We sell camera aircraft through dealers to surveyors, farms and small film crews, who often work where there is no runway. We need a flying-wing camera drone that takes off and lands vertically.

1. Volume and price: 3,000 a year at a middle price. Cost matters, and parts broken in a landing must be replaceable as spares.
2. Endurance: 0.9 hours on one charge, nearly all of it cruising at 15 m/s or faster.
3. Size: no more than 2 kg ready to fly, and no more than 1,250 mm in span. Taken apart for carrying, no module may be longer than 550 mm.
4. Setting up: no more than two small hand tools. A part that comes off for packing must not fit in a wrong place.
5. Ground: it stands unaided on a 15 degree slope, and survives a 3 g landing.
6. Flight: the wing takes a 4 g pull-up. Full thrust is at least twice the weight.
7. Picture: 12-megapixel stills and 4K video. In cruise the camera looks from level to straight down, and keeps the horizon level in a 35 degree bank. In hover it looks from level to 30 degrees below.
8. Radio: control and live video on 5.8 GHz, the band of our ground station.
9. Battery: our dealers' chargers suit four-cell high-voltage lithium packs, 15.2 V, with an XT60 plug and a JST XH balance lead. The pack stays under 100 Wh, so that it may travel by passenger plane, and is changed without tools.
10. Safety: the rotors cannot start until someone at the aircraft allows it.
11. Weather: dry days, 0 to 40 °C.

**Design reasoning**

## Loads at the 2 kg limit

I size for 2 kg, though I aim lower.

- Hover: 19.6 N over four rotors is 4.9 N each.
- Landing at 3 g: 3 × 19.6 / 4 = 15 N on a foot if all four share it, partly sideways on rough ground.
- Pull-up at 4 g: 78 N of lift. An outer wing with 21% of the area takes 17 N.

## How to hover and cruise with one set of motors

| Layout | What it costs | Result |
|---|---|---|
| Four lift rotors and a cruise propeller | A fifth motor; the lift motors, 53 g each, idle through the cruise | Dead mass and drag for most of the flight |
| Tilting rotors | A pivot and a servo in the path of each rotor's thrust | More wear and more spares |
| Tail-sitter, two rotors and flaps | 9.8 N a rotor just to hover, plus servos | Larger motors, and control that depends on airflow over the flaps |
| Tail-sitter, four fixed rotors | The camera must turn through more than a right angle; the wing stands broadside to the wind in hover | Chosen |

Differences of rotor speed steer it in both attitudes. Each motor leans 8 degrees outward and 8 degrees toward the wing, so that thrust adds to the weak reaction torque about the long axis.

The rotors stand 134 mm above and below the spar. Each pod runs aft into a leg, so one pair of mouldings carries both motor and foot.

## Where the wing comes apart

A joint at the body's side would put six motor wires through each wing joint, and the 17 N, acting 375 mm out, would bend it with about 5 N m. I put the joint at 241 mm, just outboard of the rotors' pylons. No motor current crosses it, and the moment falls to 17 × 0.134 = 2.3 N m. The centre module is then 482 mm wide.

The wing spar is a 7.9 × 6 mm carbon tube (section modulus 32 mm³), so it sees 71 MPa. It slides 59 mm into the centre spar. A rear rod stops rotation, and a sprung latch catches the wing's tongue.

## Foam is too soft for the rotors

One rotor at full thrust with its partner stopped twists the wing by 10.5 N × 0.14 m = 1.5 N m. A 10 × 8 mm carbon tube carries this from the rotor saddles to two cradles on the deck. Over 141 mm, with half its plies at 45 degrees (shear modulus taken as 17 GPa), it twists about 1.2 degrees. Ten ribs in each saddle are bonded to it.

The aerofoil is reflexed, since there is no tail, and upturned tips steady the heading.

## Rotors

The propellers are 216 mm across with 152 mm pitch. At 15 m/s the pitch alone asks for 15 / 0.152 = 99 turns a second, about 5,900 rpm. At 12,000 rpm it would advance 30 m/s, so one pitch serves both hover and cruise.

| Axis | Needed | Available |
|---|---|---|
| Rotor, 4.5 N of lift | 0.056 N m (estimate) | 0.10 N m lasting |
| Rotor, full thrust 10.5 N | 0.13 N m (estimate) | 0.18 N m peak |
| Gimbal pan, nose up | 2.2 mN m (estimate) | 12 mN m lasting |

Full thrust is therefore for short bursts. The motors drive directly, without a reducer.

## A camera that turns with the aircraft

Nose up, the horizon lies at a tilt of 90 degrees. Tilt runs from 30 up to 135 down, so hover gives 45 degrees below the horizon. Beyond that the lens would see the roll motor. In hover pan and roll exchange their jobs, so both need a similar range: 45 and 40 degrees each way.

The three joints share motor, hollow shaft, bearings and encoder. Wires pass through the shafts' 3.2 mm bores. Four silicone balls isolate the gimbal.

## Pieces and processes

At 3,000 a year moulds pay, and hand-laid skins would cost too much labour.

| Pieces | Material and process | What it asks of the shape |
|---|---|---|
| Wings, belly, hatch, doors, covers | Expanded polypropylene, 0.04 g/cm³, steam-moulded | 5 mm free webs (two beads), drafted pockets |
| Deck, nose frame, saddles, tenon caps, root ribs, pylon shells, motor mounts, propellers | Glass-filled nylon, injection moulded | Thin ribbed walls; pylons split lengthwise |
| Nose cap, probe mast, bushes, joint covers, camera back | ASA, injection moulded | Even walls, draft |
| Gimbal base; feet | Polycarbonate; TPU; injection moulded | Flat parting |
| Gimbal arms, camera body | Aluminium A380, die-cast | Stock for milled motor and bearing seats |
| Pan housing, latches, propeller nuts, lens ring, static tube | Aluminium 6061-T6, turned | Round forms; the housing and the nuts' flats are also milled |
| Gimbal shafts; latch springs; probe tube | Stainless steel; turned; coiled; sawn | Journals cut in one chucking |
| Three board types | FR4, assembled | Parts placed by reflow |

Bought: carbon tubes, motors, four-in-one speed controller, camera module, video board, radio, satellite receiver, fan, battery and plugs.

## Parts that refuse the wrong place

A pylon slides over a tenon whose rib admits only its own hand. A key on the wing's tongue refuses the opposite wing. Anticlockwise propellers have two drive flats and clockwise ones three. The wrong one stays 6 mm high, where its disc spring hides the end of the stud and no nut catches.

## Wires, hoses and air

Three phase wires a motor run behind the spar to a three-pole socket in the tenon, then up the hollow pylon. Two hoses join the probe and a flush static port to the airspeed sensor.

Video board and radio give off 8 W. The fan's 1.7 l/s warms by 8 / (1,200 × 0.0017) = 4 K. It draws air from the chin over the video board, then blows it over the radio.

## Assembly and service

Spars go into the centre wing from below, and saddles close round them. Covers, deck and belly follow, then the speed and flight controllers from above and the nose from the front. The gimbal is wired with its encoders open, and its covers go on last. The speed controller has plugs and screw terminals, so it is exchanged, together with its capacitor and the flight controller's supply lead, without soldering in the aircraft. A broken pylon comes off with one screw.

## Check against the brief

1. Volume and price: moulded for 3,000 a year, with pylons, wings and feet as spares. The price stays open until parts, moulds and labour are costed.
2. Endurance: not shown. My estimate leaves only 4% beyond the cruise, which the take-off uses up, so the draw at 15 m/s must be worked out from drag and rotor efficiency, then tested; if it is higher, drag or weight must come down. 84 W for 0.9 h takes 76 Wh. Hover draws about 290 W, so a pack of 83.6 Wh would have only about a minute and a half of it left, and a delayed landing would end in a fall. The flight controller must therefore be set to bring the aircraft down with a fifth of the charge left, which isn't in the model yet. The bay has no room for a larger pack, so I chose denser cells in one of the same size: 6.5 Ah, or 98.8 Wh in 460 g. Four fifths of that is 79 Wh, enough for the cruise and about 40 seconds of hover at take-off. The last 20 Wh give about four minutes of hover for the landing. Whether cells this dense bear the 60 A of full thrust is to be tested too. Pitch suits the speed.
3. Size: met. 1.58 kg of 2 by estimate, 1,100 mm span of 1,250, longest module 482 mm of 550.
4. Setting up: met. A hex key and a 10 mm spanner; pylons, wings and propellers are keyed.
5. Ground: to be tested. I estimate tipping at 24 degrees. In the 3 g landing the foot may move about 20 mm sideways, because the long leg twists the strut. This is the weakest spot. On a slope two feet may land first, with 29 N each. The strut's stress and twist must be worked out for that before release, and its walls or seam pins strengthened if they fall short.
6. Flight: at 4 g the wing spar sees 71 MPa. The centre spar, bent by 17 × 0.3 = 5.1 N m at the body's side, sees about 5,100 / 58 = 88 MPa. Such carbon tubes bear several hundred MPa, but spars and bonds are to be tested. Thrust is met by estimate, if the cells bear the 60 A: 4 × 10.5 N, less 2% for the lean, is 2.7 times the weight, against 2 asked.
7. Picture: resolution and travel are met: 12 megapixels and 4K; 90 degrees down in cruise, 40 degrees of roll, 45 below the horizon in hover. From about 30 below, the lower propellers reach the corners of the picture. That is the very angle asked for, so the clear view in hover is open: it must be drawn at 30, the lens narrowed if blades show, and the result tested.
8. Radio: met, 5.8 GHz.
9. Battery: met. 98.8 Wh, both connectors, a magnetic door and a strap.
10. Safety: met by a lit button under the tail, which holds the throttle lines off until pressed.
11. Weather: to be tested. Heat sinks may run 30 K above the air. At 0 °C the pack gives less, so the landing reserve must be measured cold. Vents and motors are open, so rain is excluded.

Wind in hover is the layout's other price: about 0.19 m² of wing stands broadside. Flight tests must set that limit.

design.py (build123d, millimetres) builds the pieces and their assembly, and ends with product, the parts list, where each made piece names the folder of its shop programs. Its other words: bodies: what moves as one, the first standing still; joins: how the copies of a body hold; joints: a tree, each at 0 in the pose drawn; stops: copies that meet at the end of a range; springs: their two ends; cables: drawn only; order: each copy with the way it comes from, and how far; show: about six seconds of the product at work; yearly: how many are made in a year; spec: the ratings, loads, sizes and flows of such a product; drives: what moves each axis; balances: it walks, flies, swims or balances. Part 1 of 4:

FILE: design.py
"""A tail-sitting flying wing with four fixed rotors and a three-axis camera gimbal, in its cruise attitude."""

import math
from bisect import bisect
from functools import cache
from itertools import accumulate

from build123d import *


# The airframe's origin lies on the centreline, in the wing's chord plane, level with the pod rims. The nose points to -y.
FLIGHT_HEIGHT = 155.5
DRAFT, FOAM_DRAFT, SEAM_DRAFT = 1, 1.5, 0.6
WALL = 1.05
GLUE = 0.05
FAR = 700
SIDES = (-1, 1)

# Body and inner wings, as sections along the span
# x, leading edge, trailing edge; back: height, crest, nose power, tail height; belly: depth, keel, tail depth; reflex: how far the camber line sags before the tail
CENTRE_ROWS = [
    (0, -260, 142, 25.5, 0.48, 0.9, 13.5, 52, 0.48, 27, 0),
    (20, -253, 141, 24.5, 0.48, 0.92, 13.5, 52, 0.47, 26, 0),
    (31, -243, 140, 23, 0.47, 0.98, 12.5, 51, 0.46, 23, 0),
    (39, -222, 138, 22, 0.46, 0.96, 10.5, 44.5, 0.44, 15, 0),
    (46, -201, 134, 21, 0.43, 0.9, 5.5, 37, 0.39, 7, 0),
    (53, -178, 129, 19.5, 0.4, 0.8, 3, 29.5, 0.33, 3.5, 0),
    (63, -133, 123, 17, 0.35, 0.64, 2, 21, 0.26, 2, 0.8),
    (72, -95, 120, 15.3, 0.31, 0.54, 1.6, 12, 0.25, 1.6, 1.6),
    (80, -81, 119, 14.6, 0.28, 0.5, 1.6, 8.6, 0.27, 1.6, 1.9),
    (100, -73, 119, 14, 0.28, 0.5, 1.6, 7.6, 0.28, 1.6, 1.9),
    (160, -59, 121, 13, 0.28, 0.5, 1.6, 7.1, 0.28, 1.6, 1.7),
    (241, -41, 124, 11.7, 0.28, 0.5, 1.6, 6.4, 0.28, 1.6, 1.5)]
REFLEX_AT = 0.8      # share of the chord
WING_JOINT = CENTRE_ROWS[-1][0]
NOSE_JOINT = -190
DROOP_FROM, DROOP = -80, 11
FOIL_POINTS = 16

# Outer wings: the sections follow the span, the bend and the winglet
BEND_X, BEND_R, WINGLET_LEAN, WINGLET_RUN = 503.3, 33, 17, 50
BEND_RUN = BEND_R * math.radians(90 - WINGLET_LEAN)
TIP_Y, TIP_Z, TIP_RAKE = 140, 66.5, 8
TIP_ROWS = [
    CENTRE_ROWS[-1],
    (400, -5, 131, 9.9, 0.28, 0.5, 1.6, 5.3, 0.28, 1.6, 1.4),
    (BEND_X, 19, 138, 8.2, 0.28, 0.5, 1.6, 4.5, 0.28, 1.6, 1.2),
    (BEND_X + BEND_RUN / 2, 32, 142, 6.4, 0.28, 0.5, 1.6, 3.6, 0.28, 1.6, 0.6),
    (BEND_X + BEND_RUN, 58, 150, 4.6, 0.3, 0.5, 1.6, 2.6, 0.3, 1.6, 0),
    (BEND_X + BEND_RUN + WINGLET_RUN, 138, 176, 2.2, 0.3, 0.5, 1.6, 1.5, 0.3, 1.6, 0)]

# The foam is expanded polypropylene. Its free skins and webs are 5 thick or more, two beads; it is thinner only at edges, over the wires, and where it is bonded to a backing.
FOAM_DENSITY = 0.04      # g/cm3

# Spars, rods and the wire channel. The centre spar takes the rotors' pitching moment in torsion, from the saddles to the deck's cradles
SPAR_Y, SPAR_Z, SPAR_D, SPAR_BORE = 30, 2.5, 10, 8
WING_SPAR_D, WING_SPAR_BORE, WING_SPAR_FROM, WING_SPAR_TO = 7.9, 6, 181, 420
ROD_Y, ROD_D, ROD_BORE, ROD_END, WING_ROD_FROM, WING_ROD_TO = 62, 4, 2.5, 223, 227, 447
WIRE_Y, WIRE_PITCH, WIRE_D, WIRE_WAY = 41.5, 3.5, 1.8, (11, 5)
COVER_X, COVER_Y = 48, (24, 48.5)
COVER_PANEL = (58, 180, -35, 68)     # inner end, outer end, front, rear
WING_HOLLOWS, HOLLOW_Y = [(63.5, 116, 7), (122, 174, 6.5)], (-29, 19)      # inner end, outer end, ceiling
COVER_PAD = 1                        # it thickens the cover under the outer hollow, and locates it
SPAR_COVER = (19, 453, 22)           # front at the root, outer end, front there

# Bays, hatch and doors
BELLY_Z, BELLY_BEVEL = -16, 30
BELLY_SEAT = [(-220, 39), (-150, 53.5), (-90, 61), (-45, 62.5), (0, 58), (60, 49), (110, 42), (170, 26)]      # y, half width between the bevels
BAY = (31, -112, 16)                 # half width, front, rear
# pockets in the centre wing's underside, each with its ceiling: nose, fore body, shoulders, cheeks, flanks, waist, back, hips, tail, air outlet; steps in them; ways for cradles and hose
CHAMBERS = [((25, -200, -160), -3), ((39, -168, -140), 0), ((44, -148, -98), 6.2), ((55, -106, -41), 8), ((52, -50, -1), 7.9), ((32, -10, 38), 7.8), ((32.5, 28, 78), 15.8),
            ((41, 44, 106), 7), ((29, 70, 126), 10), ((15, 110, 150), -4),
            ((22, -163, -137), 6), ((51, -130, -96), 4.5), ((20, 32, 66), 20), ((21, 60, 100), 15), ((46, -160, -120), -2), ((37, -183, -150), -5), ((34, 95, 133), 4),
            ((47, 22, 39), 2), ((5, -159, -137), 9)]
# the belly's rooms follow its flanks round the radio and the battery: floor, then y, half width at the seat and at the floor
BELLY_ROOMS = [(-39, [(-183, 39, 29), (-155, 45, 32), (-127.5, 49, 34)]), (-40, [(-120.8, 50, 34), (-90, 53, 35.5), (-45, 54, 35.5), (-2, 52, 35), (64, 43, 33)])]
BELLY_POCKETS = [((25, 98, 125), -34), ((29, 56, 112), -38), ((35, 50, 74), -37), ((16, 100, 121), -37.8), ((34, 62, 118), -27)]
HATCH_SEAT, HATCH_FRONT, HATCH_REAR, HATCH_R = 13, (35, -131), (49, 22), 9
HATCH_SCREWS = [(s * x, y) for x, y in ((27, -121), (41, 10)) for s in SIDES]
DOOR_SEAT, DOOR_R, DOOR_FLARE = -46, 7, 40
DOORS, DOOR_SPLIT = (32.5, -180, 77), -133.5       # the radio door lies ahead of the split, the battery door behind it
BATTERY_BAY, DOOR_HOLLOWS = (27, -120.8, 62), [((26, -119.5, 58), -53.8), ((21.5, -100, 42), -56), ((20, -73, 24), -58.5)]
RADIO_BAY = (23, -200, -136)
DOOR_SCREWS = [(s * 26, -148) for s in SIDES]
DOOR_MAGNETS = [(s * x, y) for x, y in ((6, -127), (15, 69)) for s in SIDES]      # left and right face opposite ways, so that their fields cancel at the compass
MAGNET_D, MAGNET_H = 5, 2
HATCH_HOLLOWS = [((28, -69, 12), 23.3), ((33.5, -68, 0), 21.5), ((30, -110, -55), 20), ((17, -124, -100), 20)]
SEAM, POST_HOLE = 0.1, 7.2
BUSH_D, BUSH_HEAD, BUSH_GRIP, BUSH_H = 4.4, 6.4, 3, 4.2
FINGER_NOTCH, FINGER_ROOF, DOOR_LIP = (9, 72, 95), -43, -53      # a fingertip enters the belly's notch and hooks over the lip at the door's rear edge
AIR_SLOT, AIR_SLOTS = (8, 10), [(k * 14, -144.5) for k in (-1, 0, 1)]
BUTTON_AT, BUTTON_SEAT, BUTTON_D, BUTTON_L, BUTTON_RIM, BUTTON_WELL = (0, 106), -47, 8, 11, 11, 13

# Deck and what it carries
DECK_T = 1.3
DECK_TOP = BELLY_Z + DECK_T
DECK_OUTLINE = [(22, -180), (22, -160), (33, -154), (33, -114), (30, -108), (30, -4), (46, 3), (46, 38), (30, 44), (30, 62)]
DECK_WINDOWS = [(0, -66, 32, 42), (0, -3, 22, 48), (0, -152, 18, 34)]
DECK_RAIL = (28.5, HATCH_SCREWS[0][1], 59, 6)      # x, front, rear, height
DECK_WEB = (1.2, 5.5)                # it braces each of the nose's posts against the radio's bosses
DECK_RIB, RAIL_END = (-171, -88, 3.8), -152      # front, rear, height: a rib over each web and the rail's low end carry the nose; hose and antenna leads pass over them
CRADLE_X, CRADLE_TOP, CRADLE_WALL = (27.7, 45), 1.5, 1.3      # each cradle is bonded to the spar over 230 mm2
GUSSET_Y = -34                       # from here each rail rises to its cradle
POST_D, POST_ROOM = 6, 3.4
INSERT_D, INSERT_L = 3, 4
SMALL_SCREW, SMALL_PILOT, SMALL_CLEAR, SMALL_BOSS, SMALL_HEAD = 2.2, 1.8, 2.4, 4.8, 4.6
LARGE_SCREW, LARGE_PILOT, LARGE_CLEAR, LARGE_BOSS = 2.9, 2.4, 3.2, 6.2
BATTERY, BATTERY_Y = (48, 148, 36), -42.5      # four-cell pack, 6.5 Ah; its place puts the centre of mass 8% of the chord ahead of the neutral point
STOP_X, STOP_SIZE, PACK_PLAY = 15.5, (17, 2, 10), 2      # the pack stands on the rear stops
PAD = (42, 3, 8)                                         # foam on the front stops takes up the play
STRAP_Y, STRAP_W, STRAP_T = -53, 16, 1.2
PULL_TAB, PULL_TAB_Y = (16, 28, 42, 0.4), 18             # width, bonded length, free tail, thickness
XT60, XT60_Y, XT60_FLANGE, XT60_PITCH = (15.6, 8.2), 52, (27, 12, 2), 20.5       # XT60E-M panel plug
XT60_WINDOW, XT60_BOSS, PLUG_GRIP = (12.8, 5.8), 7, 0.04
CONTROLLER, CONTROLLER_Y, CONTROLLER_PITCH, CONTROLLER_HOLE = (54, 54, 1.6), -63, (36, 46), 4
GROMMET_Z, GROMMET_H, GROMMET_D, GROMMET_SQUEEZE = -6, 5, 6, 0.25      # each lip is squeezed by 15%
EYELET, EYELET_FLANGE = (2.8, 2.2, GROMMET_H - 2 * GROMMET_SQUEEZE), (5.5, 0.4)      # the screw seats on it, and it on the post's insert
BAROMETER_AT, BAROMETER_FOAM = (-9.4, -14.6), (5, 5, 4)
ESC, ESC_Y, ESC_Z, ESC_PITCH = (41, 41, 1.6), -6, -6.5, 30.5      # 30.5 square stack pattern
ESC_TOP = ESC_Z + ESC[2]
ESC_SOCKET, TERMINALS, TERMINAL = (13, 6.3), [(s * 5, 2) for s in SIDES], (6, 6.5)
LUG_T, LUG_L, LUG_BARREL = 0.8, 9, 3.6
RADIO, RADIO_Y, RADIO_Z, RADIO_PITCH = (36, 32, 1.2), -153, -22, (30, 26)
RADIO_SOCKET = 14.7                  # the video lead's socket faces the radio door
RECEIVER, RECEIVER_Y = (25, 25, 8), -90
AIRSPEED, AIRSPEED_Y = (20, 14, 1.2), -103
ANTENNA_D, ANTENNA_L, ANTENNA_DOWN, ANTENNA_ALONG = 4.5, 30, (-20.5, -143), (20, -140)
CAPACITOR, CAPACITOR_Y = (10, 20), ESC_Y - 9

# Airspeed probe: height, half length, half width of its mast
PROBE_Y, PROBE_RAKE, PROBE_SINK = -154, 15, 1
PROBE_ROWS = [(0, 16, 8), (1.7, 15.5, 7.7), (2.8, 11.5, 5.4), (5.5, 7.5, 3.8), (12, 6, 3.1), (23.5, 4.4, 2.5), (26, 3.4, 1.9), (27, 1.4, 0.8)]
PROBE_TUBE_H, PROBE_TUBE = 23, (2.5, 1.5, 14)
NIPPLE_D, NIPPLE_L, PROBE_BORE = 6, 5, 3.1
HOSE_D, HOSE_GRIP = 4, 0.3       # the silicone hose is pushed into the nipple
HOSE_HOLE = 7.5
HOSE_FORK, HOSE_FORK_AT = (4, 1.2, 9), (-21, -134)      # two fingers on the deck pinch the static hose
# The static port: its mitred mouth lies flush in the belly's flank, its collar on a boss inside, and the hose of 2 bore is pushed over its barb
STATIC_AT, STATIC_SEAT, STATIC_BOSS, STATIC_NICHE, STATIC_MITRE = (-42.5, -88), -31, 14, 7, 57
STATIC_STEM, STATIC_BORE, STATIC_COLLAR, STATIC_TIP = 4, 2, (6, 2), 2.6
BARB_L, BARB_NECK, BARB_D, BARB_CONE, BARB_LAND, BARB_TIP = 8, 3, 3.7, 3, 0.3, 2.7

# Nose cap: y, half width, crown, chine, chin
CAP_HALF, CAP_WALL = 49.5, 1.3
CAP_ROWS = [(-262, 3, -39.5, -40.2, -42), (-260.5, 10, -37.8, -39.6, -45.5), (-256, 17.5, -33.5, -37.5, -49.5), (-246, 26.5, -26, -33, -52.3),
            (-230, 35.5, -15, -26.5, -54), (-210, 43.5, -3.3, -18.5, -55.3)]
CAP_BOSSES, CAP_BOSS_END, CAP_WEB = [(s * 33.5, -25) for s in SIDES], -195, (24, 1)
CHIN_HOLE = 34

# Nose frame and gimbal suspension
SHELF_Z, SHELF_T = -36.5, 1.5
SHELF_OUTLINE = [(17, -244), (28, -210), (31, -191.5), (22.5, -191.5), (22.5, -169)]
SHELF_WINDOW, EAR_T, EAR_X = (0, -209, 20, 36), 1.8, (19.4, 36.9)
SHELF_RIB = (20.1, -171, 1.2, 8)     # x, rear, thickness, height
FAN, FAN_Y, FAN_PITCH, FAN_BORE = (30, 7), -184, 24, 28      # 30 square fan, its outlet face on the bulkhead
FAN_Z = SHELF_Z + SHELF_T + FAN[0] / 2
BULKHEAD_TOP, SKIRT, SKIRT_GAP = -4, (-186.8, 1.2, 9), (8.5, 13.5)      # the skirt: y, thickness, depth; the video lead passes its gap
CARD_SOCKET, CARD_Z = (16, 15, 2.4), -46.5      # microSD; it stands on the skirt, and the card comes from below through a notch in the belly's lip
CARD_Y, CARD_NOTCH = SKIRT[0] - SKIRT[1] / 2, (10, -200, -186)
NOSE_SCREWS = [(s * 15, -174) for s in SIDES]
DAMPERS = [(s * x, y) for x, y in ((11, -238.5), (23, -202)) for s in SIDES]
DAMPER_D, DAMPER_NECK, DAMPER_HEAD = 8, 4, (6.2, 1.2)
VIDEO, VIDEO_Y, VIDEO_Z, VIDEO_PITCH = (36, 30, 1.2), -212, -29.5, (30, 24)
BASE_T, BASE_OUTLINE = 1.5, [(14.5, -243), (18, -228), (27.5, -206), (27.5, -196)]
DRIVER, DRIVER_Y, DRIVER_LIFT = (34, 36, 1), -215, 2
DRIVER_REAR = [(s * 12.5, -201) for s in SIDES]

# Gimbal. Its three joints share their pieces
GIMBAL_Y, GIMBAL_Z = -222, -82.3
# Nose up, a tilt of 90 is the horizon and 135 looks 45 below it; further on the lens would see the roll motor
PAN_RANGE, ROLL_RANGE, TILT_RANGE = (-45, 45), (-40, 40), (-30, 135)
JOINT_D, JOINT_ROOM = 20.4, 17.6
LID_T, WEB_FROM, WEB_TO, TUBE_TO, TUBE_D, TUBE_SHOULDER = 1, 4.6, 5.7, 10.4, 9, 10
CUP_RIM, RING_SEAT, CUP_FLOOR, CUP_BACK, CUP_RECESS = 6.1, 10.5, 11.4, 14.6, 16.4
RING_D, RING_BORE, RING_L = 18, 15.5, 3.7
SMALL_STATOR_D, SMALL_STATOR_FROM, SMALL_STATOR_L = 15, 7, 3
SMALL_BEARING = (4, 7, 2.5, 8.2, 0.6)          # MF74ZZ: bore, outside, width, flange, its thickness
FLANGE_SEAT, LEAD_IN = 8.4, 0.3
SHAFT_D, SHAFT_BORE, SHAFT_FROM, SHAFT_TO, SHAFT_COLLAR, SHAFT_HEAD = 4, 3.2, 1.3, 13.2, 5, 6
SHAFT_EDGE, BORE_EDGE, BORE_FLARE = 0.3, 0.1, 0.5
CUP_WIRE_HOLE = 4.2
SHAFT_PLAY, SHAFT_PRESS, TUBE_PLAY, RING_PLAY, LENS_PLAY = 0.02, 0.04, 0.04, 0.04, 0.04
ENCODER_D, ENCODER_HOLE, ENCODER_T, ENCODER_NOTCH = 17.4, 7.6, 0.8, (3, 3)
# With the steel bearing and stator beside it, the magnet gives 22 to 60 mT round a turn at the sensor, which needs 15 and is trimmed for that ratio
ENCODER_MAGNET, SHIM_T = (7, 3), 0.3           # a shim stands it on the bearing's inner ring
COVER_CROWN, COVER_ROOF, COVER_LUG = 1.5, 1.2, (3, 1.1, 0.8)
COVER_TAB, COVER_SCREW, COVER_SCREWS = (11.6, 7, 14), 1.6, [(s * 4.2, 11.6) for s in SIDES]      # the tab's width, root and end
CAMERA_PLUG, CAMERA_PLUG_AT = (7, 2.4, 0.9), 7.2      # end on, it passes the shafts' bores
ENCODER_PAD_R, ENCODER_PADS = 6.1, {"SCK": 318, "+3V3": 341, "GND": 4, "U": 27, "V": 50, "W": 130, "MOSI": 153, "CS": 176, "MISO": 199}
LEAD_HOLE, LEAD_R = 1.5, 6.8
LUG_W, LUG_H, LUG_MARGIN = 2.4, 1.3, 11
ARM_W, GROOVE_W, GROOVE_H, WINDOW_TOP = 12, 4.4, 1.4, 13.2
PAN_ARM = (23, 31.1, 7.5)            # height of its rotor cup, reach of its housing, knee
ROLL_ARM = (16.5, 17.5, 2.5)
COLLAR_D, COLLAR_BORE, COLLAR_H, COLLAR_WINDOW, COLLAR_OPEN = 31, 28, 12.8, 11, 72
PAN_SCREW_R, PAN_KEY, PAN_KEY_HOLE, PAN_PILOT = 12, 1.6, 2, (17.4, 1)
PAN_BACK = PAN_ARM[0] + CUP_BACK
BASE_Z = GIMBAL_Z + PAN_BACK
CAMERA, CAMERA_X, CAMERA_R, CAMERA_WALL = (22, 23, 21), 6, 3, 1.3
LENS_RING, LENS_HOLE, LENS_GLASS = (8.4, 5.8, 0.4), 7.5, (6.5, 0.7)      # clear for a view of 84 degrees
SENSOR_Y, SENSOR_SCREW, SENSOR_BOARD = 5, 6.2, (17, 1)
SENSOR_THREAD, SENSOR_DRILL = 4, 5.2
MILL_STOCK = 0.35
CAST_TUBE_D, CAST_BORE, SHOULDER_FROM = 10.3, 6, 5.9      # the arms' bearing tubes as cast, with 0.5 of stock or more on seat and bore

# Saddles, wing latches and root ribs
STATION = 212
SADDLE_X, SADDLE_Y, SADDLE_R, SADDLE_PAST = 186, (-27, 82), 26, 7
SEAT_H, SADDLE_RIM = 8.5, 0.3
SADDLE_SCREWS, SADDLE_SCREW_SEAT = [(STATION, -9), (STATION, 69)], 3
TENON, TENON_Y, TENON_TOP, TENON_PLAY = (10, 32), 35, 35, 0.15
TENON_RIB = (44, 1.3)
SPAR_RIBS = [STATION + s * x for x in (8, 11.5, 15, 18.5, 22) for s in SIDES]      # their edges are bonded to the centre spar
TENON_KEY = (2.4, 1.6, 36, 31)                                            # across, along, y, top: only its own hand of pylon takes it
TIP_T, TIP_LEAD_IN, TIP_SCREW_Y = 1.6, 1, 31                              # the cap on the tenon's tip
LOCK_Y, LOCK_H, LOCK_SEAT, LOCK_BOSS = 24, 28, 6.3, 8.2
NUT_AF, NUT_H, NUT_TOP, NUT_POCKET = 5.5, 2.4, 4, (4.3, 5.6, 6.6)         # M3 nylon-insert nut
PLUG, PLUG_L, PLUG_FLOAT = (5.2, 12), 11, 0.2                             # MR30: the male's body
SOCKET_L, SOCKET_NOSE = 5, (4, 10.8, 6)                                   # MR30: the female's body, and its nose that enters the male
SOCKET_FROM, PLUG_FROM, WIRE_SLOT = 30.7, TENON_TOP + TIP_T + 0.2, (3, 10)
LATCH_AT, LATCH_TRAVEL = (233.5, -10), 2.4
LATCH_D, LATCH_NECK, LATCH_BUTTON, LATCH_BORE = 6, 3, 4, 4.2
LATCH_TOP, LATCH_NECK_TO, LATCH_STOP, LATCH_END = 4.2, -3.7, -4.7, -8.9
LATCH_CONE, LATCH_DISH = 0.8, (6.4, 6.4, 40)                              # the button lies flush in a dish: its floor's diameter and level, its flare
LATCH_ROOF = LATCH_TOP + LATCH_TRAVEL
SPRING_D, SPRING_WIRE, SPRING_COILS, SPRING_FREE = 3.8, 0.45, 5, 8.3      # 3.2 N at rest, 7 N at release
RIB_T, RIB_Y, TONGUE = 2, (-19, 74), (12, 2, 16.5)
TONGUE_RAMP, TONGUE_KEY = (4, 0.5), (4.5, 1.4, 2.6)                       # the ramp's run and its tip; the key that refuses the other wing
RIB_PARTING = SPAR_Z - TONGUE[1] / 2 + TONGUE_RAMP[1]

# Pylons, drawn with x aft, y away from the wing and z across
# pod and leg: x, middle, half height, half width, fullness of the outer and of the inner side
POD_ROWS = [(4, 138.7, 16.4, 16.5, 2, 2), (28, 141, 16.8, 16.7, 2, 2), (52, 141.8, 15.8, 15.8, 2, 2), (78, 143.2, 12.2, 12.2, 2.2, 2),
            (104, 144.5, 9.5, 9, 2.8, 2.1), (140, 145, 9, 8.6, 3.2, 2.2), (262, 146, 8.6, 8.1, 3.5, 2.2)]
# strut: y, leading edge, trailing edge, half width
STRUT_ROWS = [(SEAT_H - 1, -22, 76, 20.5), (9.8, -21.5, 75.7, 20.2), (11.8, -15, 72, 16.3), (15.5, -7, 67, 12), (21, -1, 63, 9.4), (30, 4, 60.5, 8.3),
              (60, 13, 62, 8.1), (108, 27, 69, 7.8), (118, 27, 71, 8.2), (125, 22, 73, 9.2), (139, 25, 74, 8.8)]
STRUT_FULL = 2.4
POD_JOINT, CANT, TOE = (11.3, 139.6), 8, 8
SHELL_SCREWS, SHELL_SCREW_SEAT = [(28, 54), (55, 110), (125, 144.8), (243, 145.8)], 3.8
BOSS_SPIGOT, PILOT_END, MOUNT_PILOT_END = 1, 6.3, 9
SEAM_PINS, SEAM_PIN_INSET = (55, 85, 115), 3.2      # hollow pins in both edges of the strut lock the shells into one tube against twist
SEAM_PIN, SEAM_PIN_BOSS, SEAM_SOCKET = (3, 1.8), (4.6, 1.5), (5, 3.2)      # across and long; across and bore of its boss and of its socket
FAR_SCREW_PLAY = 0.3                 # more room at the leg's last screw, far from the strut's pins
GUIDE_RIBS, THRUST_RIB, RIB_WALL = (17, 33.5), -4, 0.9      # the thrust rib stands the leading edge on the saddle
LEG_RIBS = (73, 165, 205)            # the first carries the strut's trailing edge on across the pod
VENT = (6, 4.5)
FOOT_L, FOOT_SPIGOT, FOOT_BARB, FOOT_GRIP = 8, (11, 5.5), 0.5, 0.15      # the spigot

# Motor mounts and 2212 motors
MOUNT_D, MOUNT_BORE, MOUNT_RIM, MOUNT_FLOOR, MOUNT_JOINT = 33.2, 29, 6, 2.5, 5.5
MOUNT_LUG, MOUNT_LUG_R, MOUNT_LUG_HOLE, MOUNT_SCREW_SEAT = (3, 6.4, 15.5), 10.3, 11.5, 4.6
MOTOR_HOLES = [(r * math.cos(math.radians(a)), r * math.sin(math.radians(a))) for r, a in ((8, 45), (9.5, 135), (8, 225), (9.5, 315))]   # M3 at 16 and 19
MOTOR_LEADS, MOTOR_LEAD_WAY = 11.3, (3.6, 6.4)
MOTOR_D, MOTOR_BASE_H, MOTOR_TUBE_D, MOTOR_TUBE_H = 27.5, 3.8, 11, 20
STATOR_D, STATOR_FROM, STATOR_L, AIR_GAP = 22, 7, 12, 0.25
CAN_FROM, CAN_TO, CAN_WALL, MAGNET_GAP = 5.5, 20.5, 1, 1.8      # the steel can closes the magnets' flux
BELL_WALL, BELL_ROOF, BELL_EDGE, BELL_TOP = 0.9, 22, 23.3, 26
MOTOR_SHAFT_D, MOTOR_BEARINGS = 4, (1.5, 16)
# The anticlockwise motors have two drive flats and a right-hand stud, the clockwise ones three and a left-hand stud.
# A propeller of the other hand stays on top of the flats, where its disc spring hides the stud and no nut catches
DRIVE_FLATS = {1: 2, -1: 3}
DRIVE_D, DRIVE_FLAT, DRIVE_H, DRIVE_PLAY, STUD_D, STUD_TOP = 10, 3.6, 6, 0.15, 6, 42

PROP_PITCH, ROOT_ANGLE, BLADE_H = 152, 36, 6.6
BLADE_ROWS = [(6, 4.6, -2.6, 4.2), (15, 6, -2, 3.8), (26, 7.8, -4.2, 2.9), (39, 9.1, -7.4, 2.3), (50, 9.3, -8.5, 2), (68, 8, -7.3, 1.7),
              (88, 5.5, -4.9, 1.35), (103, 3.2, -3.2, 1.1), (108, 0.6, -2.9, 1)]
BLADE_EDGE = 0.65
HUB_D, HUB_H, HUB_SINK = 16.6, 13, 3.6
DISC_SPRING = (12, 6.2, 0.6)        # drawn pressed flat: it keeps about 600 N on the hub, and follows 0.3 of creep
PELLET_D, PELLET_Z = 2.5, 2.5       # the nylon pellet that locks the nut
DOME_D, DOME_L, DOME_THREAD, DOME_DRILL = 11, 12, 7.5, 9
DOME_AF, DOME_FLATS = 10, 4.3       # for a 10 mm spanner
# side, above or below, turn of the blades; the rotors of one diagonal turn the same way
ROTORS = {"upper left": (-1, 1, 7), "upper right": (1, 1, -7), "lower left": (-1, -1, 1), "lower right": (1, -1, 7)}


# ---------------------------------------------------------------- shapes that the pieces share

def slab(x0, x1, y0, y1, z0, z1):
    return Solid.make_box(abs(x1 - x0), abs(y1 - y0), abs(z1 - z0), Plane((min(x0, x1), min(y0, y1), min(z0, z1))))


def peg(d, z0, z1, draft=DRAFT):
    """A round peg, d across at z0, that narrows toward z1."""
    plane, high = Plane((0, 0, z0), (1, 0, 0), (0, 0, z1 - z0)), abs(z1 - z0)
    return Solid.make_cone(d / 2, d / 2 - high * math.tan(math.radians(draft)), high, plane) if draft else Solid.make_cylinder(d / 2, high, plane)


def plate(width, length, r=0.0, at=(0, 0)):
    with BuildSketch() as outline:
        with Locations(at):
            RectangleRounded(width, length, r) if r else Rectangle(width, length)
    return outline.face()


def bay(size, r, inset=0.0):
    half, front, rear = size
    return plate(2 * (half - inset), rear - front - 2 * inset, r - inset, (0, (front + rear) / 2))


def symmetric(half_outline, r, grow=0.0):
    """An outline from its right half, with rounded corners."""
    with BuildSketch() as outline:
        Polygon(*half_outline, *[(-x, y) for x, y in half_outline[::-1]], align=None)
        fillet(outline.vertices(), r)
        if grow:
            offset(amount=grow)
    return outline.face()


def drawn(outline, z0, z1, draft=DRAFT):
    """An outline at z0, drawn to z1 and narrowing on the way."""
    start = Pos(0, 0, z0) * outline
    if not draft:
        return Solid.extrude(start, (0, 0, z1 - z0))
    end = outline.outer_wire().offset_2d(-abs(z1 - z0) * math.tan(math.radians(draft)), Kind.INTERSECTION)
    return Solid.make_loft([start.outer_wire(), Pos(0, 0, z1) * end], ruled=True)


def turned(*profile):
    """A solid of revolution about z from (radius, z) corners."""
    return Solid.revolve(Face(Wire.make_polygon([(r, 0, z) for r, z in profile])), 360, Axis.Z)


def ring(outside, bore, z0, z1):
    return turned((bore / 2, z0), (outside / 2, z0), (outside / 2, z1), (bore / 2, z1))


def sector(r, a0, a1, z0, z1):
    return Rot(0, 0, a0) * Solid.make_cylinder(r, z1 - z0, Plane((0, 0, z0)), a1 - a0)


def corners(pitch, y=0):
    return [(s * pitch[0] / 2, y + t * pitch[1] / 2) for t in SIDES for s in SIDES]


def other_hand(shape, about=Plane.YZ):
    with BuildPart() as mirrored:
        mirror(shape, about)
    return mirrored.part


def row_at(rows, at):
    """The row at a place between the given ones, on curves that never overshoot them."""
    k = min(max(bisect([row[0] for row in rows], at) - 1, 0), len(rows) - 2)
    step = rows[k + 1][0] - rows[k][0]
    t = (at - rows[k][0]) / step

    def slope(i, column):
        rates = [(b[column] - a[column]) / (b[0] - a[0]) for a, b in zip(rows[max(i - 1, 0):i + 1], rows[max(i, 1):i + 2])]
        return 2 * rates[0] * rates[-1] / (rates[0] + rates[-1]) if rates[0] * rates[-1] > 0 else 0

    return (at, *((1 + 2 * t) * (1 - t) ** 2 * rows[k][c] + t * t * (3 - 2 * t) * rows[k + 1][c]
                  + step * t * (1 - t) * ((1 - t) * slope(k, c) - t * slope(k + 1, c)) for c in range(1, len(rows[k]))))


def even(rows, count, weights):
    """So many rows at even steps along the curve that the weighted columns describe: a loft through uneven sections bulges."""
    fine = [row_at(rows, rows[0][0] + (rows[-1][0] - rows[0][0]) * i / 500) for i in range(501)]
    run = [0, *accumulate(math.hypot(b[0] - a[0], *(w * (b[c] - a[c]) for c, w in weights.items())) for a, b in zip(fine, fine[1:]))]
    spots = list(zip(run, (row[0] for row in fine)))
    return [row_at(rows, row_at(spots, run[-1] * i / (count - 1))[1]) for i in range(count)]


def curve(points, **ends):
    return Edge.make_spline(points, parameters=list(range(len(points))), **ends)


def across(x):
    return Plane((x, 0, 0), (0, 1, 0), (1, 0, 0))


# ---------------------------------------------------------------- the skin

def droop(y):
    """The chine sinks toward the nose."""
    return -DROOP * (min(y - DROOP_FROM, 0) / (NOSE_JOINT - DROOP_FROM)) ** 2


def foil_heights(row, u):
    """Back and belly of a section at the share u of its chord."""
    def ordinate(height, crest, power, tail):
        return height * (u / crest * (max(1 - u, 0) / (1 - crest)) ** (1 / crest - 1)) ** power + tail * u

    sag = ordinate(row[10], REFLEX_AT, 1 / (1 / REFLEX_AT - 1), 0)
    return ordinate(*row[3:7]) - sag, -ordinate(row[7], row[8], 0.5, row[9]) - sag


def foil(row, plane, inset=0.0):
    """A reflexed aerofoil with a blunt trailing edge, in a plane whose x runs aft."""
    lead, trail, arc = row[1], row[2], 0.85 * math.pi
    back, belly = [], []
    for k in range(FOIL_POINTS + 1):
        u = (1 - math.cos(arc * k / FOIL_POINTS)) / (1 - math.cos(arc))
        y, (top, bottom) = lead + u * (trail - lead), foil_heights(row, u)
        thinner = min(inset, 0.4 * (top - bottom))
        back.append(plane.from_local_coords((y, droop(y) + top - thinner)))
        belly.append(plane.from_local_coords((y, droop(y) + bottom + thinner)))
    bulge = plane.from_local_coords((trail + 0.1 * (row[6] + row[9]), 0))
    return Wire([curve(back[::-1] + belly[1:]), curve([belly[-1], bulge, back[-1]])])


def centre_row(x):
    return row_at([(-CENTRE_ROWS[1][0], *CENTRE_ROWS[1][1:]), *CENTRE_ROWS], abs(x))


def skin_at(x, y):
    """Heights of the back and the belly at a place in plan."""
    row = centre_row(x)
    return [droop(y) + z for z in foil_heights(row, max((y - row[1]) / (row[2] - row[1]), 0))]


@cache
def centre_skin():
    spots = [row[0] for row in even(CENTRE_ROWS, 28, {1: 0.5, 7: 1})]
    return Solid.make_loft([foil(centre_row(x), across(x)) for x in [-x for x in spots[:0:-1]] + spots])


def along_wing(run):
    turn = min(max(run - BEND_X, 0), BEND_RUN) / BEND_R
    way = Vector(math.cos(turn), 0, math.sin(turn))
    return Plane(Vector(min(run, BEND_X) + BEND_R * way.Z, 0, BEND_R * (1 - way.X)) + way * max(run - BEND_X - BEND_RUN, 0), (0, 1, 0), way)


@cache
def wing_skin():
    return Solid.make_loft([foil(row, along_wing(row[0])) for row in even(TIP_ROWS, 44, {1: 0.5})])


@cache
def joint_skin(inset=0.0):
    """The straight stretch of wing that holds the saddles and the root rib."""
    inner, outer = SADDLE_X - 5, WING_JOINT + 5
    return Solid.make_loft([foil(centre_row(inner), across(inner), inset), foil(row_at(TIP_ROWS, outer), across(outer), inset)], ruled=True)


def cap_section(y, half, crown, chine, chin):
    """The body's section at the nose joint, brought to another size."""
    shares = [(math.sin(math.pi * k / 16) + k / 8) / 2 for k in range(-7, 8)]
    level, edges = droop(NOSE_JOINT), []
    for side, height in enumerate((crown, chin)):
        rise = (height - chine) / (skin_at(0, NOSE_JOINT)[side] - level)
        between = [(half * s, y, chine + rise * (skin_at(CAP_HALF * s, NOSE_JOINT)[side] - level)) for s in shares]
        edges.append(curve([(-half, y, chine), *between, (half, y, chine)]))
    return Wire(edges)


@cache
def cap_skin(wall=0.0):
    """The nose cap's outside or, with a wall, the room in it."""
    crown, chin = skin_at(0, NOSE_JOINT)
    rows = CAP_ROWS + [(NOSE_JOINT, CAP_HALF, crown, droop(NOSE_JOINT), chin)]
    if wall:
        tip = [(y + wall * (1.2 - 0.4 * k), half - 0.6 * wall * k, top - wall * 0.2 * k, chine - 0.3 * wall * k, low + 0.4 * wall * k) for k, (y, half, top, chine, low) in enumerate(rows[:3])]
        rest = [(y, half - 1.5 * wall, top - 1.2 * wall, chine - 0.5 * wall, low + 1.05 * wall) for y, half, top, chine, low in rows[3:]]
        rows = tip + rest[:-1] + [(NOSE_JOINT + 1, *rest[-1][1:])]
    return Solid.make_loft([cap_section(*row) for row in even(rows, 18, {1: 1})])


def arch(start, end, half, fullness, plane, past=0.0):
    """Half an oval over the parting, from start to end, that leans in by its draft and runs on past the parting."""
    middle, reach, lean = (start + end) / 2, (end - start) / 2, math.tan(math.radians(1.5))
    fine = []
    for k in range(201):
        c, s = math.cos(math.pi * k / 200), math.sin(math.pi * k / 200)
        power = 2 / fullness[c < 0]
        rise = half * abs(s) ** power if 0 < k < 200 else 0
        fine.append(Vector(middle - (reach - lean * rise) * math.copysign(abs(c) ** power, c), rise))
    run = [0, *accumulate(math.hypot((b.X - a.X) / reach, (b.Y - a.Y) / half) for a, b in zip(fine, fine[1:]))]
    spots = [(bisect(run, at := run[-1] * k / 12) - 1, at) for k in range(1, 12)]
    points = [fine[0], *(fine[i] + (fine[i + 1] - fine[i]) * ((at - run[i]) / (run[i + 1] - run[i])) for i, at in spots), fine[-1]]
    points[0], points[-1] = Vector(start - lean * past, -past), Vector(end + lean * past, -past)
    ways = [plane.x_dir * lean + plane.y_dir, plane.x_dir * lean - plane.y_dir]
    top = curve([plane.from_local_coords(p) for p in points], tangents=[way * (points[1].Y + past) for way in ways], scale=False)
    return Wire([top, Edge.make_line(top @ 1, top @ 0)])


def leg_arch(row, wall=0.0, past=0.0):
    x, middle, high, wide, outer, inner = row
    return arch(middle - high + wall, middle + high - wall, wide - wall, (inner, outer), across(x), past)


@cache
def pod_half(wall=0.0):
    rows = [(POD_ROWS[0][0] - wall, *POD_ROWS[0][1:]), *POD_ROWS[1:-1], (POD_ROWS[-1][0] - wall, *POD_ROWS[-1][1:])]
    return Solid.make_loft([leg_arch(row, wall, 0.3 + 0.2 * wall) for row in even(rows, 18, {})])


@cache
def strut_half(wall=0.0):
    rows = []
    for k, (y, lead, trail, half) in enumerate(STRUT_ROWS):
        before, after = STRUT_ROWS[max(k - 1, 0)], STRUT_ROWS[min(k + 1, len(STRUT_ROWS) - 1)]
        slopes = [min(math.hypot(1, (after[c] - before[c]) / (after[0] - before[0])), 3) for c in (1, 2, 3)]
        lift = 1 if k == len(STRUT_ROWS) - 1 else -1 if k == 0 else -0.45 * (slopes[2] > 1.2)
        rows.append((y + wall * lift, lead + wall * slopes[0], trail - wall * slopes[1], half - wall * slopes[2]))
    return Solid.make_loft([arch(lead, trail, half, (STRUT_FULL, STRUT_FULL), Plane.XZ.offset(-y), 0.35 + 0.2 * wall)
                            for y, lead, trail, half in even(rows, 40, {1: 1, 3: 1})])


def oval(half_width, half_length, fullness, at):
    turns = [2 * math.pi * k / 24 for k in range(24)]
    radii = [(abs(math.cos(t)) ** fullness + abs(math.sin(t)) ** fullness) ** (-1 / fullness) for t in turns]
    return Wire([Edge.make_spline([Vector(at) + Vector(half_width * r * math.cos(t), half_length * r * math.sin(t)) for t, r in zip(turns, radii)], periodic=True)])


# ---------------------------------------------------------------- foam: body, wings, hatch and doors

def spar_groove(d, y, x0, x1):
    """A channel for a spar, open to the underside."""
    with BuildPart() as groove:
        with BuildSketch(across(x0)):
            with BuildLine():
                flare = 25 * math.tan(math.radians(FOAM_DRAFT))
                Polyline((y - d / 2, SPAR_Z), (y - d / 2 - flare, SPAR_Z - 25), (y + d / 2 + flare, SPAR_Z - 25), (y + d / 2, SPAR_Z))
                ThreePointArc((y + d / 2, SPAR_Z), (y, SPAR_Z + d / 2), (y - d / 2, SPAR_Z))
            make_face()
        extrude(amount=x1 - x0)
    return groove.part


def outline_of(points):
    return Face(Wire.make_polygon(points))


def hollow_plan(x0, x1, side=1):
    return plate(x1 - x0, HOLLOW_Y[1] - HOLLOW_Y[0], 4, (side * (x0 + x1) / 2, sum(HOLLOW_Y) / 2))


def underside_pockets():
    """The chambers under the centre wing, and its channels for spar, rod and wires."""
    reach = SADDLE_X + 4
    wires = plate(2 * reach, WIRE_WAY[0] + 3, at=(0, WIRE_Y - 1))
    return [*[drawn(bay(size, 4), top, BELLY_Z - 1, -FOAM_DRAFT) for size, top in CHAMBERS],
            *[drawn(hollow_plan(x0, x1, side), top, SPAR_Z - SPAR_D / 2 - 1, -FOAM_DRAFT) for x0, x1, top in WING_HOLLOWS for side in SIDES],
            spar_groove(SPAR_D + GLUE, SPAR_Y, -reach, reach), spar_groove(ROD_D + GLUE, ROD_Y, -reach, reach),
            drawn(wires, SPAR_Z - SPAR_D / 2 - 1, SPAR_Z + WIRE_WAY[1] / 2, FOAM_DRAFT)]


def saddle_plan(grow=0.0, side=1, open_end=0.0):
    with BuildSketch() as plan:
        with Locations((side * (SADDLE_X + WING_JOINT + SADDLE_PAST) / 2, sum(SADDLE_Y) / 2)):
            RectangleRounded(WING_JOINT + SADDLE_PAST - SADDLE_X + 2 * grow, SADDLE_Y[1] - SADDLE_Y[0] + 2 * grow, SADDLE_R + grow)
        Rectangle(2 * (WING_JOINT + min(grow, 0) + open_end), FAR, mode=Mode.INTERSECT)
    return plan.face()


def hatch_plan(grow=0.0):
    return symmetric([HATCH_FRONT, HATCH_REAR], HATCH_R, grow)


@cache
def belly_room():
    """The belly's seat is bevelled at both sides: it centres the belly, and leaves no feather edge on the foam."""
    run = 110
    low = BELLY_Z - run * math.tan(math.radians(BELLY_BEVEL))
    return Solid.make_loft([Wire.make_polygon([(-half, y, BELLY_Z), (half, y, BELLY_Z), (half + run, y, low), (-half - run, y, low)]) for y, half in even(BELLY_SEAT, 12, {})])


def door_room(inset=0.0):
    """The doors flare at their sides, to meet the steep skin squarely."""
    half, front, rear = DOORS
    wider, longer = (30 * math.tan(math.radians(angle)) for angle in (DOOR_FLARE, SEAM_DRAFT))
    outlines = Pos(0, 0, DOOR_SEAT) * bay(DOORS, DOOR_R, inset), Pos(0, 0, DOOR_SEAT - 30) * bay((half + wider, front - longer, rear + longer), DOOR_R, inset)
    return Solid.make_loft([outline.outer_wire() for outline in outlines], ruled=True)


def door_share(end):
    """The room of the door ahead of the split (-1) or behind it (1)."""
    with BuildPart() as share:
        add(door_room(SEAM))
        add(Pos(0, DOOR_SPLIT + 3 * end * SEAM, DOOR_SEAT) * Rot(-end * SEAM_DRAFT, 0, 0) * slab(-FAR, FAR, 0, end * FAR, -FAR, FAR), mode=Mode.INTERSECT)
    return share.part


def probe_place():
    return Pos(0, PROBE_Y, skin_at(0, PROBE_Y)[0]) * Rot(PROBE_RAKE, 0, 0) * Pos(0, 0, -PROBE_SINK)


def make_centre_wing():
    with BuildPart() as wing:
        add(centre_skin())
        add(slab(-FAR, FAR, NOSE_JOINT, FAR, -FAR, FAR), mode=Mode.INTERSECT)
        add(belly_room(), mode=Mode.SUBTRACT)
        add(drawn(hatch_plan(), HATCH_SEAT, HATCH_SEAT + 30, -SEAM_DRAFT), mode=Mode.SUBTRACT)
        add(drawn(bay(BAY, 5), -1, HATCH_SEAT + 1, -FOAM_DRAFT), mode=Mode.SUBTRACT)
        with Locations(*HATCH_SCREWS):
            for z in (HATCH_SEAT + 1, BELLY_Z - 1):
                add(peg(POST_HOLE, 0, z, -DRAFT), mode=Mode.SUBTRACT)
        add(underside_pockets(), mode=Mode.SUBTRACT)
        add(drawn(symmetric(DECK_OUTLINE, 3, 0.3), BELLY_Z - 1, DECK_TOP, 0), mode=Mode.SUBTRACT)
        add(drawn(cover_plan(), SPAR_Z - SPAR_D / 2, BELLY_Z - 16, -SEAM_DRAFT), mode=Mode.SUBTRACT)
        for side in SIDES:
            for z in SIDES:
                add(drawn(saddle_plan(0, side, 3), 0, 15 * z, -SEAM_DRAFT), mode=Mode.SUBTRACT)
        add(probe_place() * Solid.extrude(Face(oval(PROBE_ROWS[0][2] + SEAM, PROBE_ROWS[0][1] + SEAM, 2, (0, 0, 0))), (0, 0, 5)), mode=Mode.SUBTRACT)
        with Locations((0, PROBE_Y + 1.5)):
            add(peg(HOSE_HOLE, CHAMBERS[-1][1] - 1, 30, -FOAM_DRAFT), mode=Mode.SUBTRACT)
    return wing.part


def flank_room(floor, rows):
    """A room in the belly whose sides slope with the skin; the static tube's boss stands in it."""
    def level(z, column, longer):
        half = [(row[column], row[0] + longer * ((row is rows[-1]) - (row is rows[0]))) for row in rows]
        return Pos(0, 0, z) * symmetric(half, 5).outer_wire()

    seat = BELLY_Z + 1
    with BuildPart() as room:
        add(Solid.make_loft([level(floor, 2, 0), level(seat, 1, (seat - floor) * math.tan(math.radians(FOAM_DRAFT)))], ruled=True))
        with Locations(STATIC_AT):
            add(peg(STATIC_BOSS, STATIC_SEAT, floor - 1, -FOAM_DRAFT), mode=Mode.SUBTRACT)
    return room.part


def belly_bays():
    niches = plate(2 * DOOR_SCREWS[1][0] + POST_HOLE - 1, POST_HOLE, 3, (0, DOOR_SCREWS[1][1]))
    return [*[drawn(outline, DOOR_SEAT - 1, BELLY_Z + 1, -FOAM_DRAFT) for outline in (bay(BATTERY_BAY, 4), bay(RADIO_BAY, 4), niches)],
            *[drawn(bay(size, 6), floor, BELLY_Z + 1, -FOAM_DRAFT) for size, floor in BELLY_POCKETS], *[flank_room(*room) for room in BELLY_ROOMS],
            Pos(STATIC_AT) * peg(STATIC_NICHE, STATIC_SEAT, BELLY_Z + 1, -FOAM_DRAFT)]


def make_belly():
    with BuildPart() as belly:
        add(centre_skin())
        add(slab(-FAR, FAR, NOSE_JOINT, FAR, -FAR, FAR), mode=Mode.INTERSECT)
        add(belly_room(), mode=Mode.INTERSECT)
        add(door_room(), mode=Mode.SUBTRACT)
        add(belly_bays(), mode=Mode.SUBTRACT)
        with Locations(*DOOR_MAGNETS):
            add(peg(MAGNET_D + GLUE, DOOR_SEAT - 1, DOOR_SEAT + MAGNET_H, 0), mode=Mode.SUBTRACT)
        add(drawn(bay(FINGER_NOTCH, 3), FINGER_ROOF, DOOR_SEAT - 25, -FOAM_DRAFT), mode=Mode.SUBTRACT)
        add(drawn(bay(CARD_NOTCH, 1.5), DOOR_SEAT, DOOR_SEAT - 15, -FOAM_DRAFT), mode=Mode.SUBTRACT)
        with Locations(BUTTON_AT):
            add(peg(BUTTON_D + GLUE, BUTTON_SEAT - 1, BELLY_Z, 0), mode=Mode.SUBTRACT)
            add(peg(BUTTON_WELL, BUTTON_SEAT, BUTTON_SEAT - 15, -10), mode=Mode.SUBTRACT)
        with Locations(STATIC_AT):
            add(peg(STATIC_STEM + GLUE, DOOR_SEAT - 5, BELLY_Z, 0), mode=Mode.SUBTRACT)
    return belly.part

def bush_hole(seat, way):
    return turned((0, seat - way), (BUSH_D / 2 + GLUE, seat - way), (BUSH_D / 2 + GLUE, seat + way * BUSH_GRIP), (BUSH_HEAD / 2 + GLUE, seat + way * BUSH_GRIP),
                  (BUSH_HEAD / 2 + 0.4, seat + way * 25), (0, seat + way * 25))


def make_top_hatch():
    with BuildPart() as hatch:
        add(drawn(hatch_plan(-SEAM), HATCH_SEAT, HATCH_SEAT + 30, SEAM_DRAFT))
        add(centre_skin(), mode=Mode.INTERSECT)
        with Locations(*HATCH_SCREWS):
            add(bush_hole(HATCH_SEAT, 1), mode=Mode.SUBTRACT)
        pocket = plate(RECEIVER[0] + 0.6, RECEIVER[1] + 0.6, 1, (0, RECEIVER_Y))
        add(drawn(pocket, HATCH_SEAT + RECEIVER[2], HATCH_SEAT - 1, -FOAM_DRAFT), mode=Mode.SUBTRACT)
        for size, ceiling in HATCH_HOLLOWS:
            add(drawn(bay(size, 6), ceiling, HATCH_SEAT - 1, -10), mode=Mode.SUBTRACT)
    return hatch.part


def door_blank(end):
    with BuildPart() as door:
        add(door_share(end))
        add(centre_skin(), mode=Mode.INTERSECT)
    return door.part


def finger_hold():
    return drawn(bay(FINGER_NOTCH, 3), DOOR_LIP, DOOR_SEAT + 1, -FOAM_DRAFT)


def make_battery_door():
    with BuildPart() as door:
        add(door_blank(1))
        add(finger_hold(), mode=Mode.SUBTRACT)
        for size, floor in DOOR_HOLLOWS:
            add(drawn(bay(size, 3), floor, DOOR_SEAT + 1, -FOAM_DRAFT), mode=Mode.SUBTRACT)
        with Locations(*DOOR_MAGNETS):
            add(peg(MAGNET_D + GLUE, DOOR_SEAT + 1, DOOR_SEAT - MAGNET_H, 0), mode=Mode.SUBTRACT)
    return door.part


def make_radio_door():
    with BuildPart() as door:
        add(door_blank(-1))
        with Locations(*DOOR_SCREWS):
            add(bush_hole(DOOR_SEAT, -1), mode=Mode.SUBTRACT)
        for place in AIR_SLOTS:
            add(drawn(plate(*AIR_SLOT, 2, place), DOOR_SEAT + 1, DOOR_SEAT - 20, -FOAM_DRAFT), mode=Mode.SUBTRACT)
    return door.part


def cover_plan():
    """The seats of both channel covers, and the spar's way between them."""
    (inner, outer, front, rear), (fore, aft), end = COVER_PANEL, COVER_Y, SADDLE_X + 4
    half = [(inner, fore), (inner, front), (outer, front), (outer, fore), (end, fore), (end, aft), (outer, aft), (outer, rear), (COVER_X, rear), (COVER_X, aft)]
    return outline_of(half + [(-x, y) for x, y in half[::-1]])


def rod_rib(x0, x1, seat):
    """A cover's rib, which fills the groove under a rod."""
    return drawn(plate(x1 - x0, ROD_D - GLUE, at=((x0 + x1) / 2, ROD_Y)), seat, SPAR_Z - ROD_D / 2, FOAM_DRAFT)


def make_channel_cover_right():
    seat, inner, outer = SPAR_Z - SPAR_D / 2, COVER_X + SEAM, SADDLE_X - SEAM
    with BuildSketch() as plan:
        add(cover_plan())
        offset(amount=-GLUE, kind=Kind.INTERSECTION)
        add(plate(outer - inner, FAR, at=((inner + outer) / 2, 0)), mode=Mode.INTERSECT)
    with BuildPart() as cover:
        add(drawn(plan.face(), seat, BELLY_Z - 16, SEAM_DRAFT))
        add(centre_skin(), mode=Mode.INTERSECT)
        add(belly_room(), mode=Mode.SUBTRACT)
        add(rod_rib(inner + 2, COVER_PANEL[1] - 2, seat))
        add(drawn(hollow_plan(*WING_HOLLOWS[-1][:2]), seat, seat + COVER_PAD, FOAM_DRAFT))
    return cover.part


def make_channel_cover_left():
    return other_hand(make_channel_cover_right())


def below_tip():
    return Pos(0, TIP_Y, TIP_Z) * Rot(-TIP_RAKE, 0, 0) * slab(-FAR, FAR, -FAR, FAR, -FAR, 0)


def spar_cover_plan(root, inset=0.0):
    front, end, outer_front = SPAR_COVER
    sweep = (outer_front - front) / (end - WING_JOINT - RIB_T)
    return outline_of([(root, front + inset + sweep * (root - WING_JOINT - RIB_T)), (end - inset, outer_front + inset), (end - inset, COVER_PANEL[3] - inset), (root, COVER_PANEL[3] - inset)])


def wing_channels():
    """What opens toward the spar cover: the grooves for spar and rod."""
    return [spar_groove(WING_SPAR_D + GLUE, SPAR_Y, WING_JOINT + 1, WING_SPAR_TO + 1), spar_groove(ROD_D + GLUE, ROD_Y, WING_JOINT + 1, WING_ROD_TO + 1)]


def make_outer_wing_right():
    with BuildPart() as wing:
        add(wing_skin())
        add(below_tip(), mode=Mode.INTERSECT)
        add(slab(WING_JOINT - 1, WING_JOINT + RIB_T, RIB_Y[0] - SEAM, RIB_Y[1] + SEAM, -20, 20), mode=Mode.SUBTRACT)
        add(wing_channels(), mode=Mode.SUBTRACT)
        add(drawn(spar_cover_plan(WING_JOINT + 1), SPAR_Z - WING_SPAR_D / 2, -10, -SEAM_DRAFT), mode=Mode.SUBTRACT)
    return wing.part


def make_outer_wing_left():
    return other_hand(make_outer_wing_right())


def make_spar_cover_right():
    """It closes the outer wing under spar and rod, so that the lift bears on them."""
    seat, root = SPAR_Z - WING_SPAR_D / 2, WING_JOINT + RIB_T + GLUE
    with BuildPart() as cover:
        add(drawn(spar_cover_plan(root, GLUE), seat, -10, SEAM_DRAFT))
        add(wing_skin(), mode=Mode.INTERSECT)
        add(rod_rib(root + 2, WING_ROD_TO, seat))
    return cover.part


def make_spar_cover_left():
    return other_hand(make_spar_cover_right())


def make_hatch_bush():
    with BuildPart() as bush:
        add(peg(BUSH_D, BUSH_GRIP, 0))
        add(peg(BUSH_HEAD, BUSH_GRIP, BUSH_H))
        add(peg(2.3, 0, BUSH_H, 0), mode=Mode.SUBTRACT)
    return bush.part


# ---------------------------------------------------------------- deck, nose and probe

XT60_SCREWS = [(s * XT60_PITCH / 2, XT60_Y) for s in SIDES]
CONTROLLER_SCREWS = corners(CONTROLLER_PITCH, CONTROLLER_Y)


def pilot_hole(d, mouth, floor):
    """A deep pilot with draft, d across at half its depth."""
    return peg(d + abs(mouth - floor) * math.tan(math.radians(SEAM_DRAFT)), mouth, floor, SEAM_DRAFT)


def cradle(side):
    """A trough for the spar, cored from below, and the gusset that leads the spar's torque into the rail."""
    (inner, outer), (x, _, _, high), front = CRADLE_X, DECK_RAIL, SPAR_Y - SPAR_D / 2 - CRADLE_WALL / 2
    with BuildPart() as support:
        add(drawn(plate(CRADLE_WALL, front - GUSSET_Y, at=(side * x, (front + GUSSET_Y) / 2)), DECK_TOP, CRADLE_TOP, SEAM_DRAFT))
        with BuildSketch(Plane.YZ):
            Polygon((GUSSET_Y, DECK_TOP + high), (front - CRADLE_WALL, CRADLE_TOP), (GUSSET_Y, CRADLE_TOP), align=None)
        extrude(amount=side * outer, mode=Mode.SUBTRACT)
        add(drawn(plate(outer - inner, SPAR_D + 2 * CRADLE_WALL, 1, (side * (inner + outer) / 2, SPAR_Y)), DECK_TOP, CRADLE_TOP, SEAM_DRAFT))
    return support.part


def make_deck():
    nose_seat = SHELF_Z + SHELF_T
    posts = [(HATCH_SCREWS, DECK_TOP, HATCH_SEAT, POST_D - 0.4), (DOOR_SCREWS, BELLY_Z, DOOR_SEAT, POST_D - 0.4), (NOSE_SCREWS, BELLY_Z, nose_seat, LARGE_BOSS),
             (CONTROLLER_SCREWS, DECK_TOP, GROMMET_Z, GROMMET_D - 0.6)]
    with BuildPart() as deck:
        with BuildSketch(Plane.XY.offset(BELLY_Z)):
            add(symmetric(DECK_OUTLINE, 3))
            for x, y, width, length in DECK_WINDOWS:
                add(plate(width, length, 4, (x, y)), mode=Mode.SUBTRACT)
            with Locations(*[(s * (BATTERY[0] + STRAP_T) / 2, STRAP_Y) for s in SIDES]):
                Rectangle(STRAP_T + 1.4, STRAP_W + 1, mode=Mode.SUBTRACT)
            with Locations((0, XT60_Y)):
                RectangleRounded(*XT60_WINDOW, 1.5, mode=Mode.SUBTRACT)
            with Locations(ANTENNA_DOWN):
                Circle(ANTENNA_D / 2 + GLUE, mode=Mode.SUBTRACT)
        extrude(amount=DECK_T)
        x, front, rear, high = DECK_RAIL
        for side in SIDES:
            add(drawn(plate(WALL, rear - front, at=(side * x, (front + rear) / 2)), DECK_TOP, DECK_TOP + high))
            add(cradle(side))
            core = plate(CRADLE_X[1] - CRADLE_X[0] - 2 * CRADLE_WALL, SPAR_D, 1, (side * sum(CRADLE_X) / 2, SPAR_Y))
            add(drawn(core, BELLY_Z, SPAR_Z - SPAR_D / 2 - WALL, SEAM_DRAFT), mode=Mode.SUBTRACT)
            wide, thick, tall = HOSE_FORK
            add(drawn(plate(wide, thick, at=(HOSE_FORK_AT[0], HOSE_FORK_AT[1] + side * (HOSE_D - HOSE_GRIP + thick) / 2)), DECK_TOP, DECK_TOP + tall, SEAM_DRAFT))
            post, last_boss = NOSE_SCREWS[0][1], RADIO_Y + RADIO_PITCH[1] / 2
            add(drawn(plate(DECK_WEB[0], last_boss - post, at=(side * RADIO_PITCH[0] / 2, (post + last_boss) / 2)), BELLY_Z, BELLY_Z - DECK_WEB[1]))
            for rib_x, thick, start, end in ((RADIO_PITCH[0] / 2, DECK_WEB[0], *DECK_RIB[:2]), (x, WALL, RAIL_END, front)):
                add(drawn(plate(thick, end - start, at=(side * rib_x, (start + end) / 2)), DECK_TOP, DECK_TOP + DECK_RIB[2]))
            for end, play in ((-1, PACK_PLAY), (1, 0)):
                y = BATTERY_Y + end * (BATTERY[1] / 2 + play + STOP_SIZE[1] / 2)
                add(drawn(plate(*STOP_SIZE[:2], at=(side * STOP_X, y)), BELLY_Z, BELLY_Z - STOP_SIZE[2], SEAM_DRAFT))
        add(across(-FAR / 2).location * Pos(SPAR_Y, SPAR_Z) * peg(SPAR_D + GLUE, 0, FAR, 0), mode=Mode.SUBTRACT)
        with Locations(*XT60_SCREWS):
            add(peg(SMALL_BOSS, DECK_TOP + XT60_BOSS, DECK_TOP, -SEAM_DRAFT))
            add(pilot_hole(SMALL_PILOT, DECK_TOP + XT60_BOSS, BELLY_Z), mode=Mode.SUBTRACT)
        with Locations(*corners((ESC_PITCH, ESC_PITCH), ESC_Y)):
            add(peg(LARGE_BOSS, ESC_Z, DECK_TOP, -SEAM_DRAFT))
            add(pilot_hole(LARGE_PILOT, ESC_Z, BELLY_Z + 1), mode=Mode.SUBTRACT)
        with Locations(*corners(RADIO_PITCH, RADIO_Y)):
            add(peg(SMALL_BOSS, RADIO_Z, BELLY_Z, -SEAM_DRAFT))
            add(peg(SMALL_PILOT, RADIO_Z, BELLY_Z, 0), mode=Mode.SUBTRACT)
        for places, root, top, d in posts:
            way = math.copysign(1, top - root)
            pilot, depth = (LARGE_PILOT, 9) if places is NOSE_SCREWS else (INSERT_D - 0.1, INSERT_L + 1.5)
            with Locations(*places):
                add(peg(d, top, root, -SEAM_DRAFT))
                add(peg(pilot, top, top - way * depth, 0), mode=Mode.SUBTRACT)
                add(peg(POST_ROOM, root - way * (DECK_T + 0.1), top - way * (depth + 1.2), SEAM_DRAFT), mode=Mode.SUBTRACT)
    return deck.part


def chin_notch():
    """The opening for the gimbal, which runs out to the cap's rim and lets cooling air in."""
    with BuildPart() as notch:
        with BuildSketch(Plane.XY.offset(BASE_Z - 2)):
            with BuildLine():
                r, rear = CHIN_HOLE / 2, NOSE_JOINT + 2
                Polyline((-r, GIMBAL_Y), (-r - 1.5, rear), (r + 1.5, rear), (r, GIMBAL_Y))
                ThreePointArc((r, GIMBAL_Y), (0, GIMBAL_Y - r), (-r, GIMBAL_Y))
            make_face()
        extrude(amount=-15)
    return notch.part


def make_nose_cap():
    with BuildPart() as bosses:
        for x, z in CAP_BOSSES:
            with Locations(Plane((x, CAP_BOSS_END, z), (1, 0, 0), (0, -1, 0))):
                add(peg(SMALL_BOSS - 0.2, 0, 50, -SEAM_DRAFT))
                add(drawn(plate(CAP_WEB[0], CAP_WEB[1], at=(math.copysign(CAP_WEB[0] / 2, x), 0)), 1, 50, -SEAM_DRAFT))
                add(drawn(plate(CAP_WEB[1], CAP_WEB[0], at=(0, -CAP_WEB[0] / 2)), 1, 50, -SEAM_DRAFT))
        add(cap_skin(CAP_WALL / 2), mode=Mode.INTERSECT)
    with BuildPart() as cap:
        add(cap_skin())
        add(cap_skin(CAP_WALL), mode=Mode.SUBTRACT)
        add(bosses.part)
        for x, z in CAP_BOSSES:
            with Locations(Plane((x, CAP_BOSS_END, z), (1, 0, 0), (0, -1, 0))):
                add(peg(SMALL_PILOT + 0.1, -1, 9, SEAM_DRAFT), mode=Mode.SUBTRACT)
        add(chin_notch(), mode=Mode.SUBTRACT)
    return cap.part
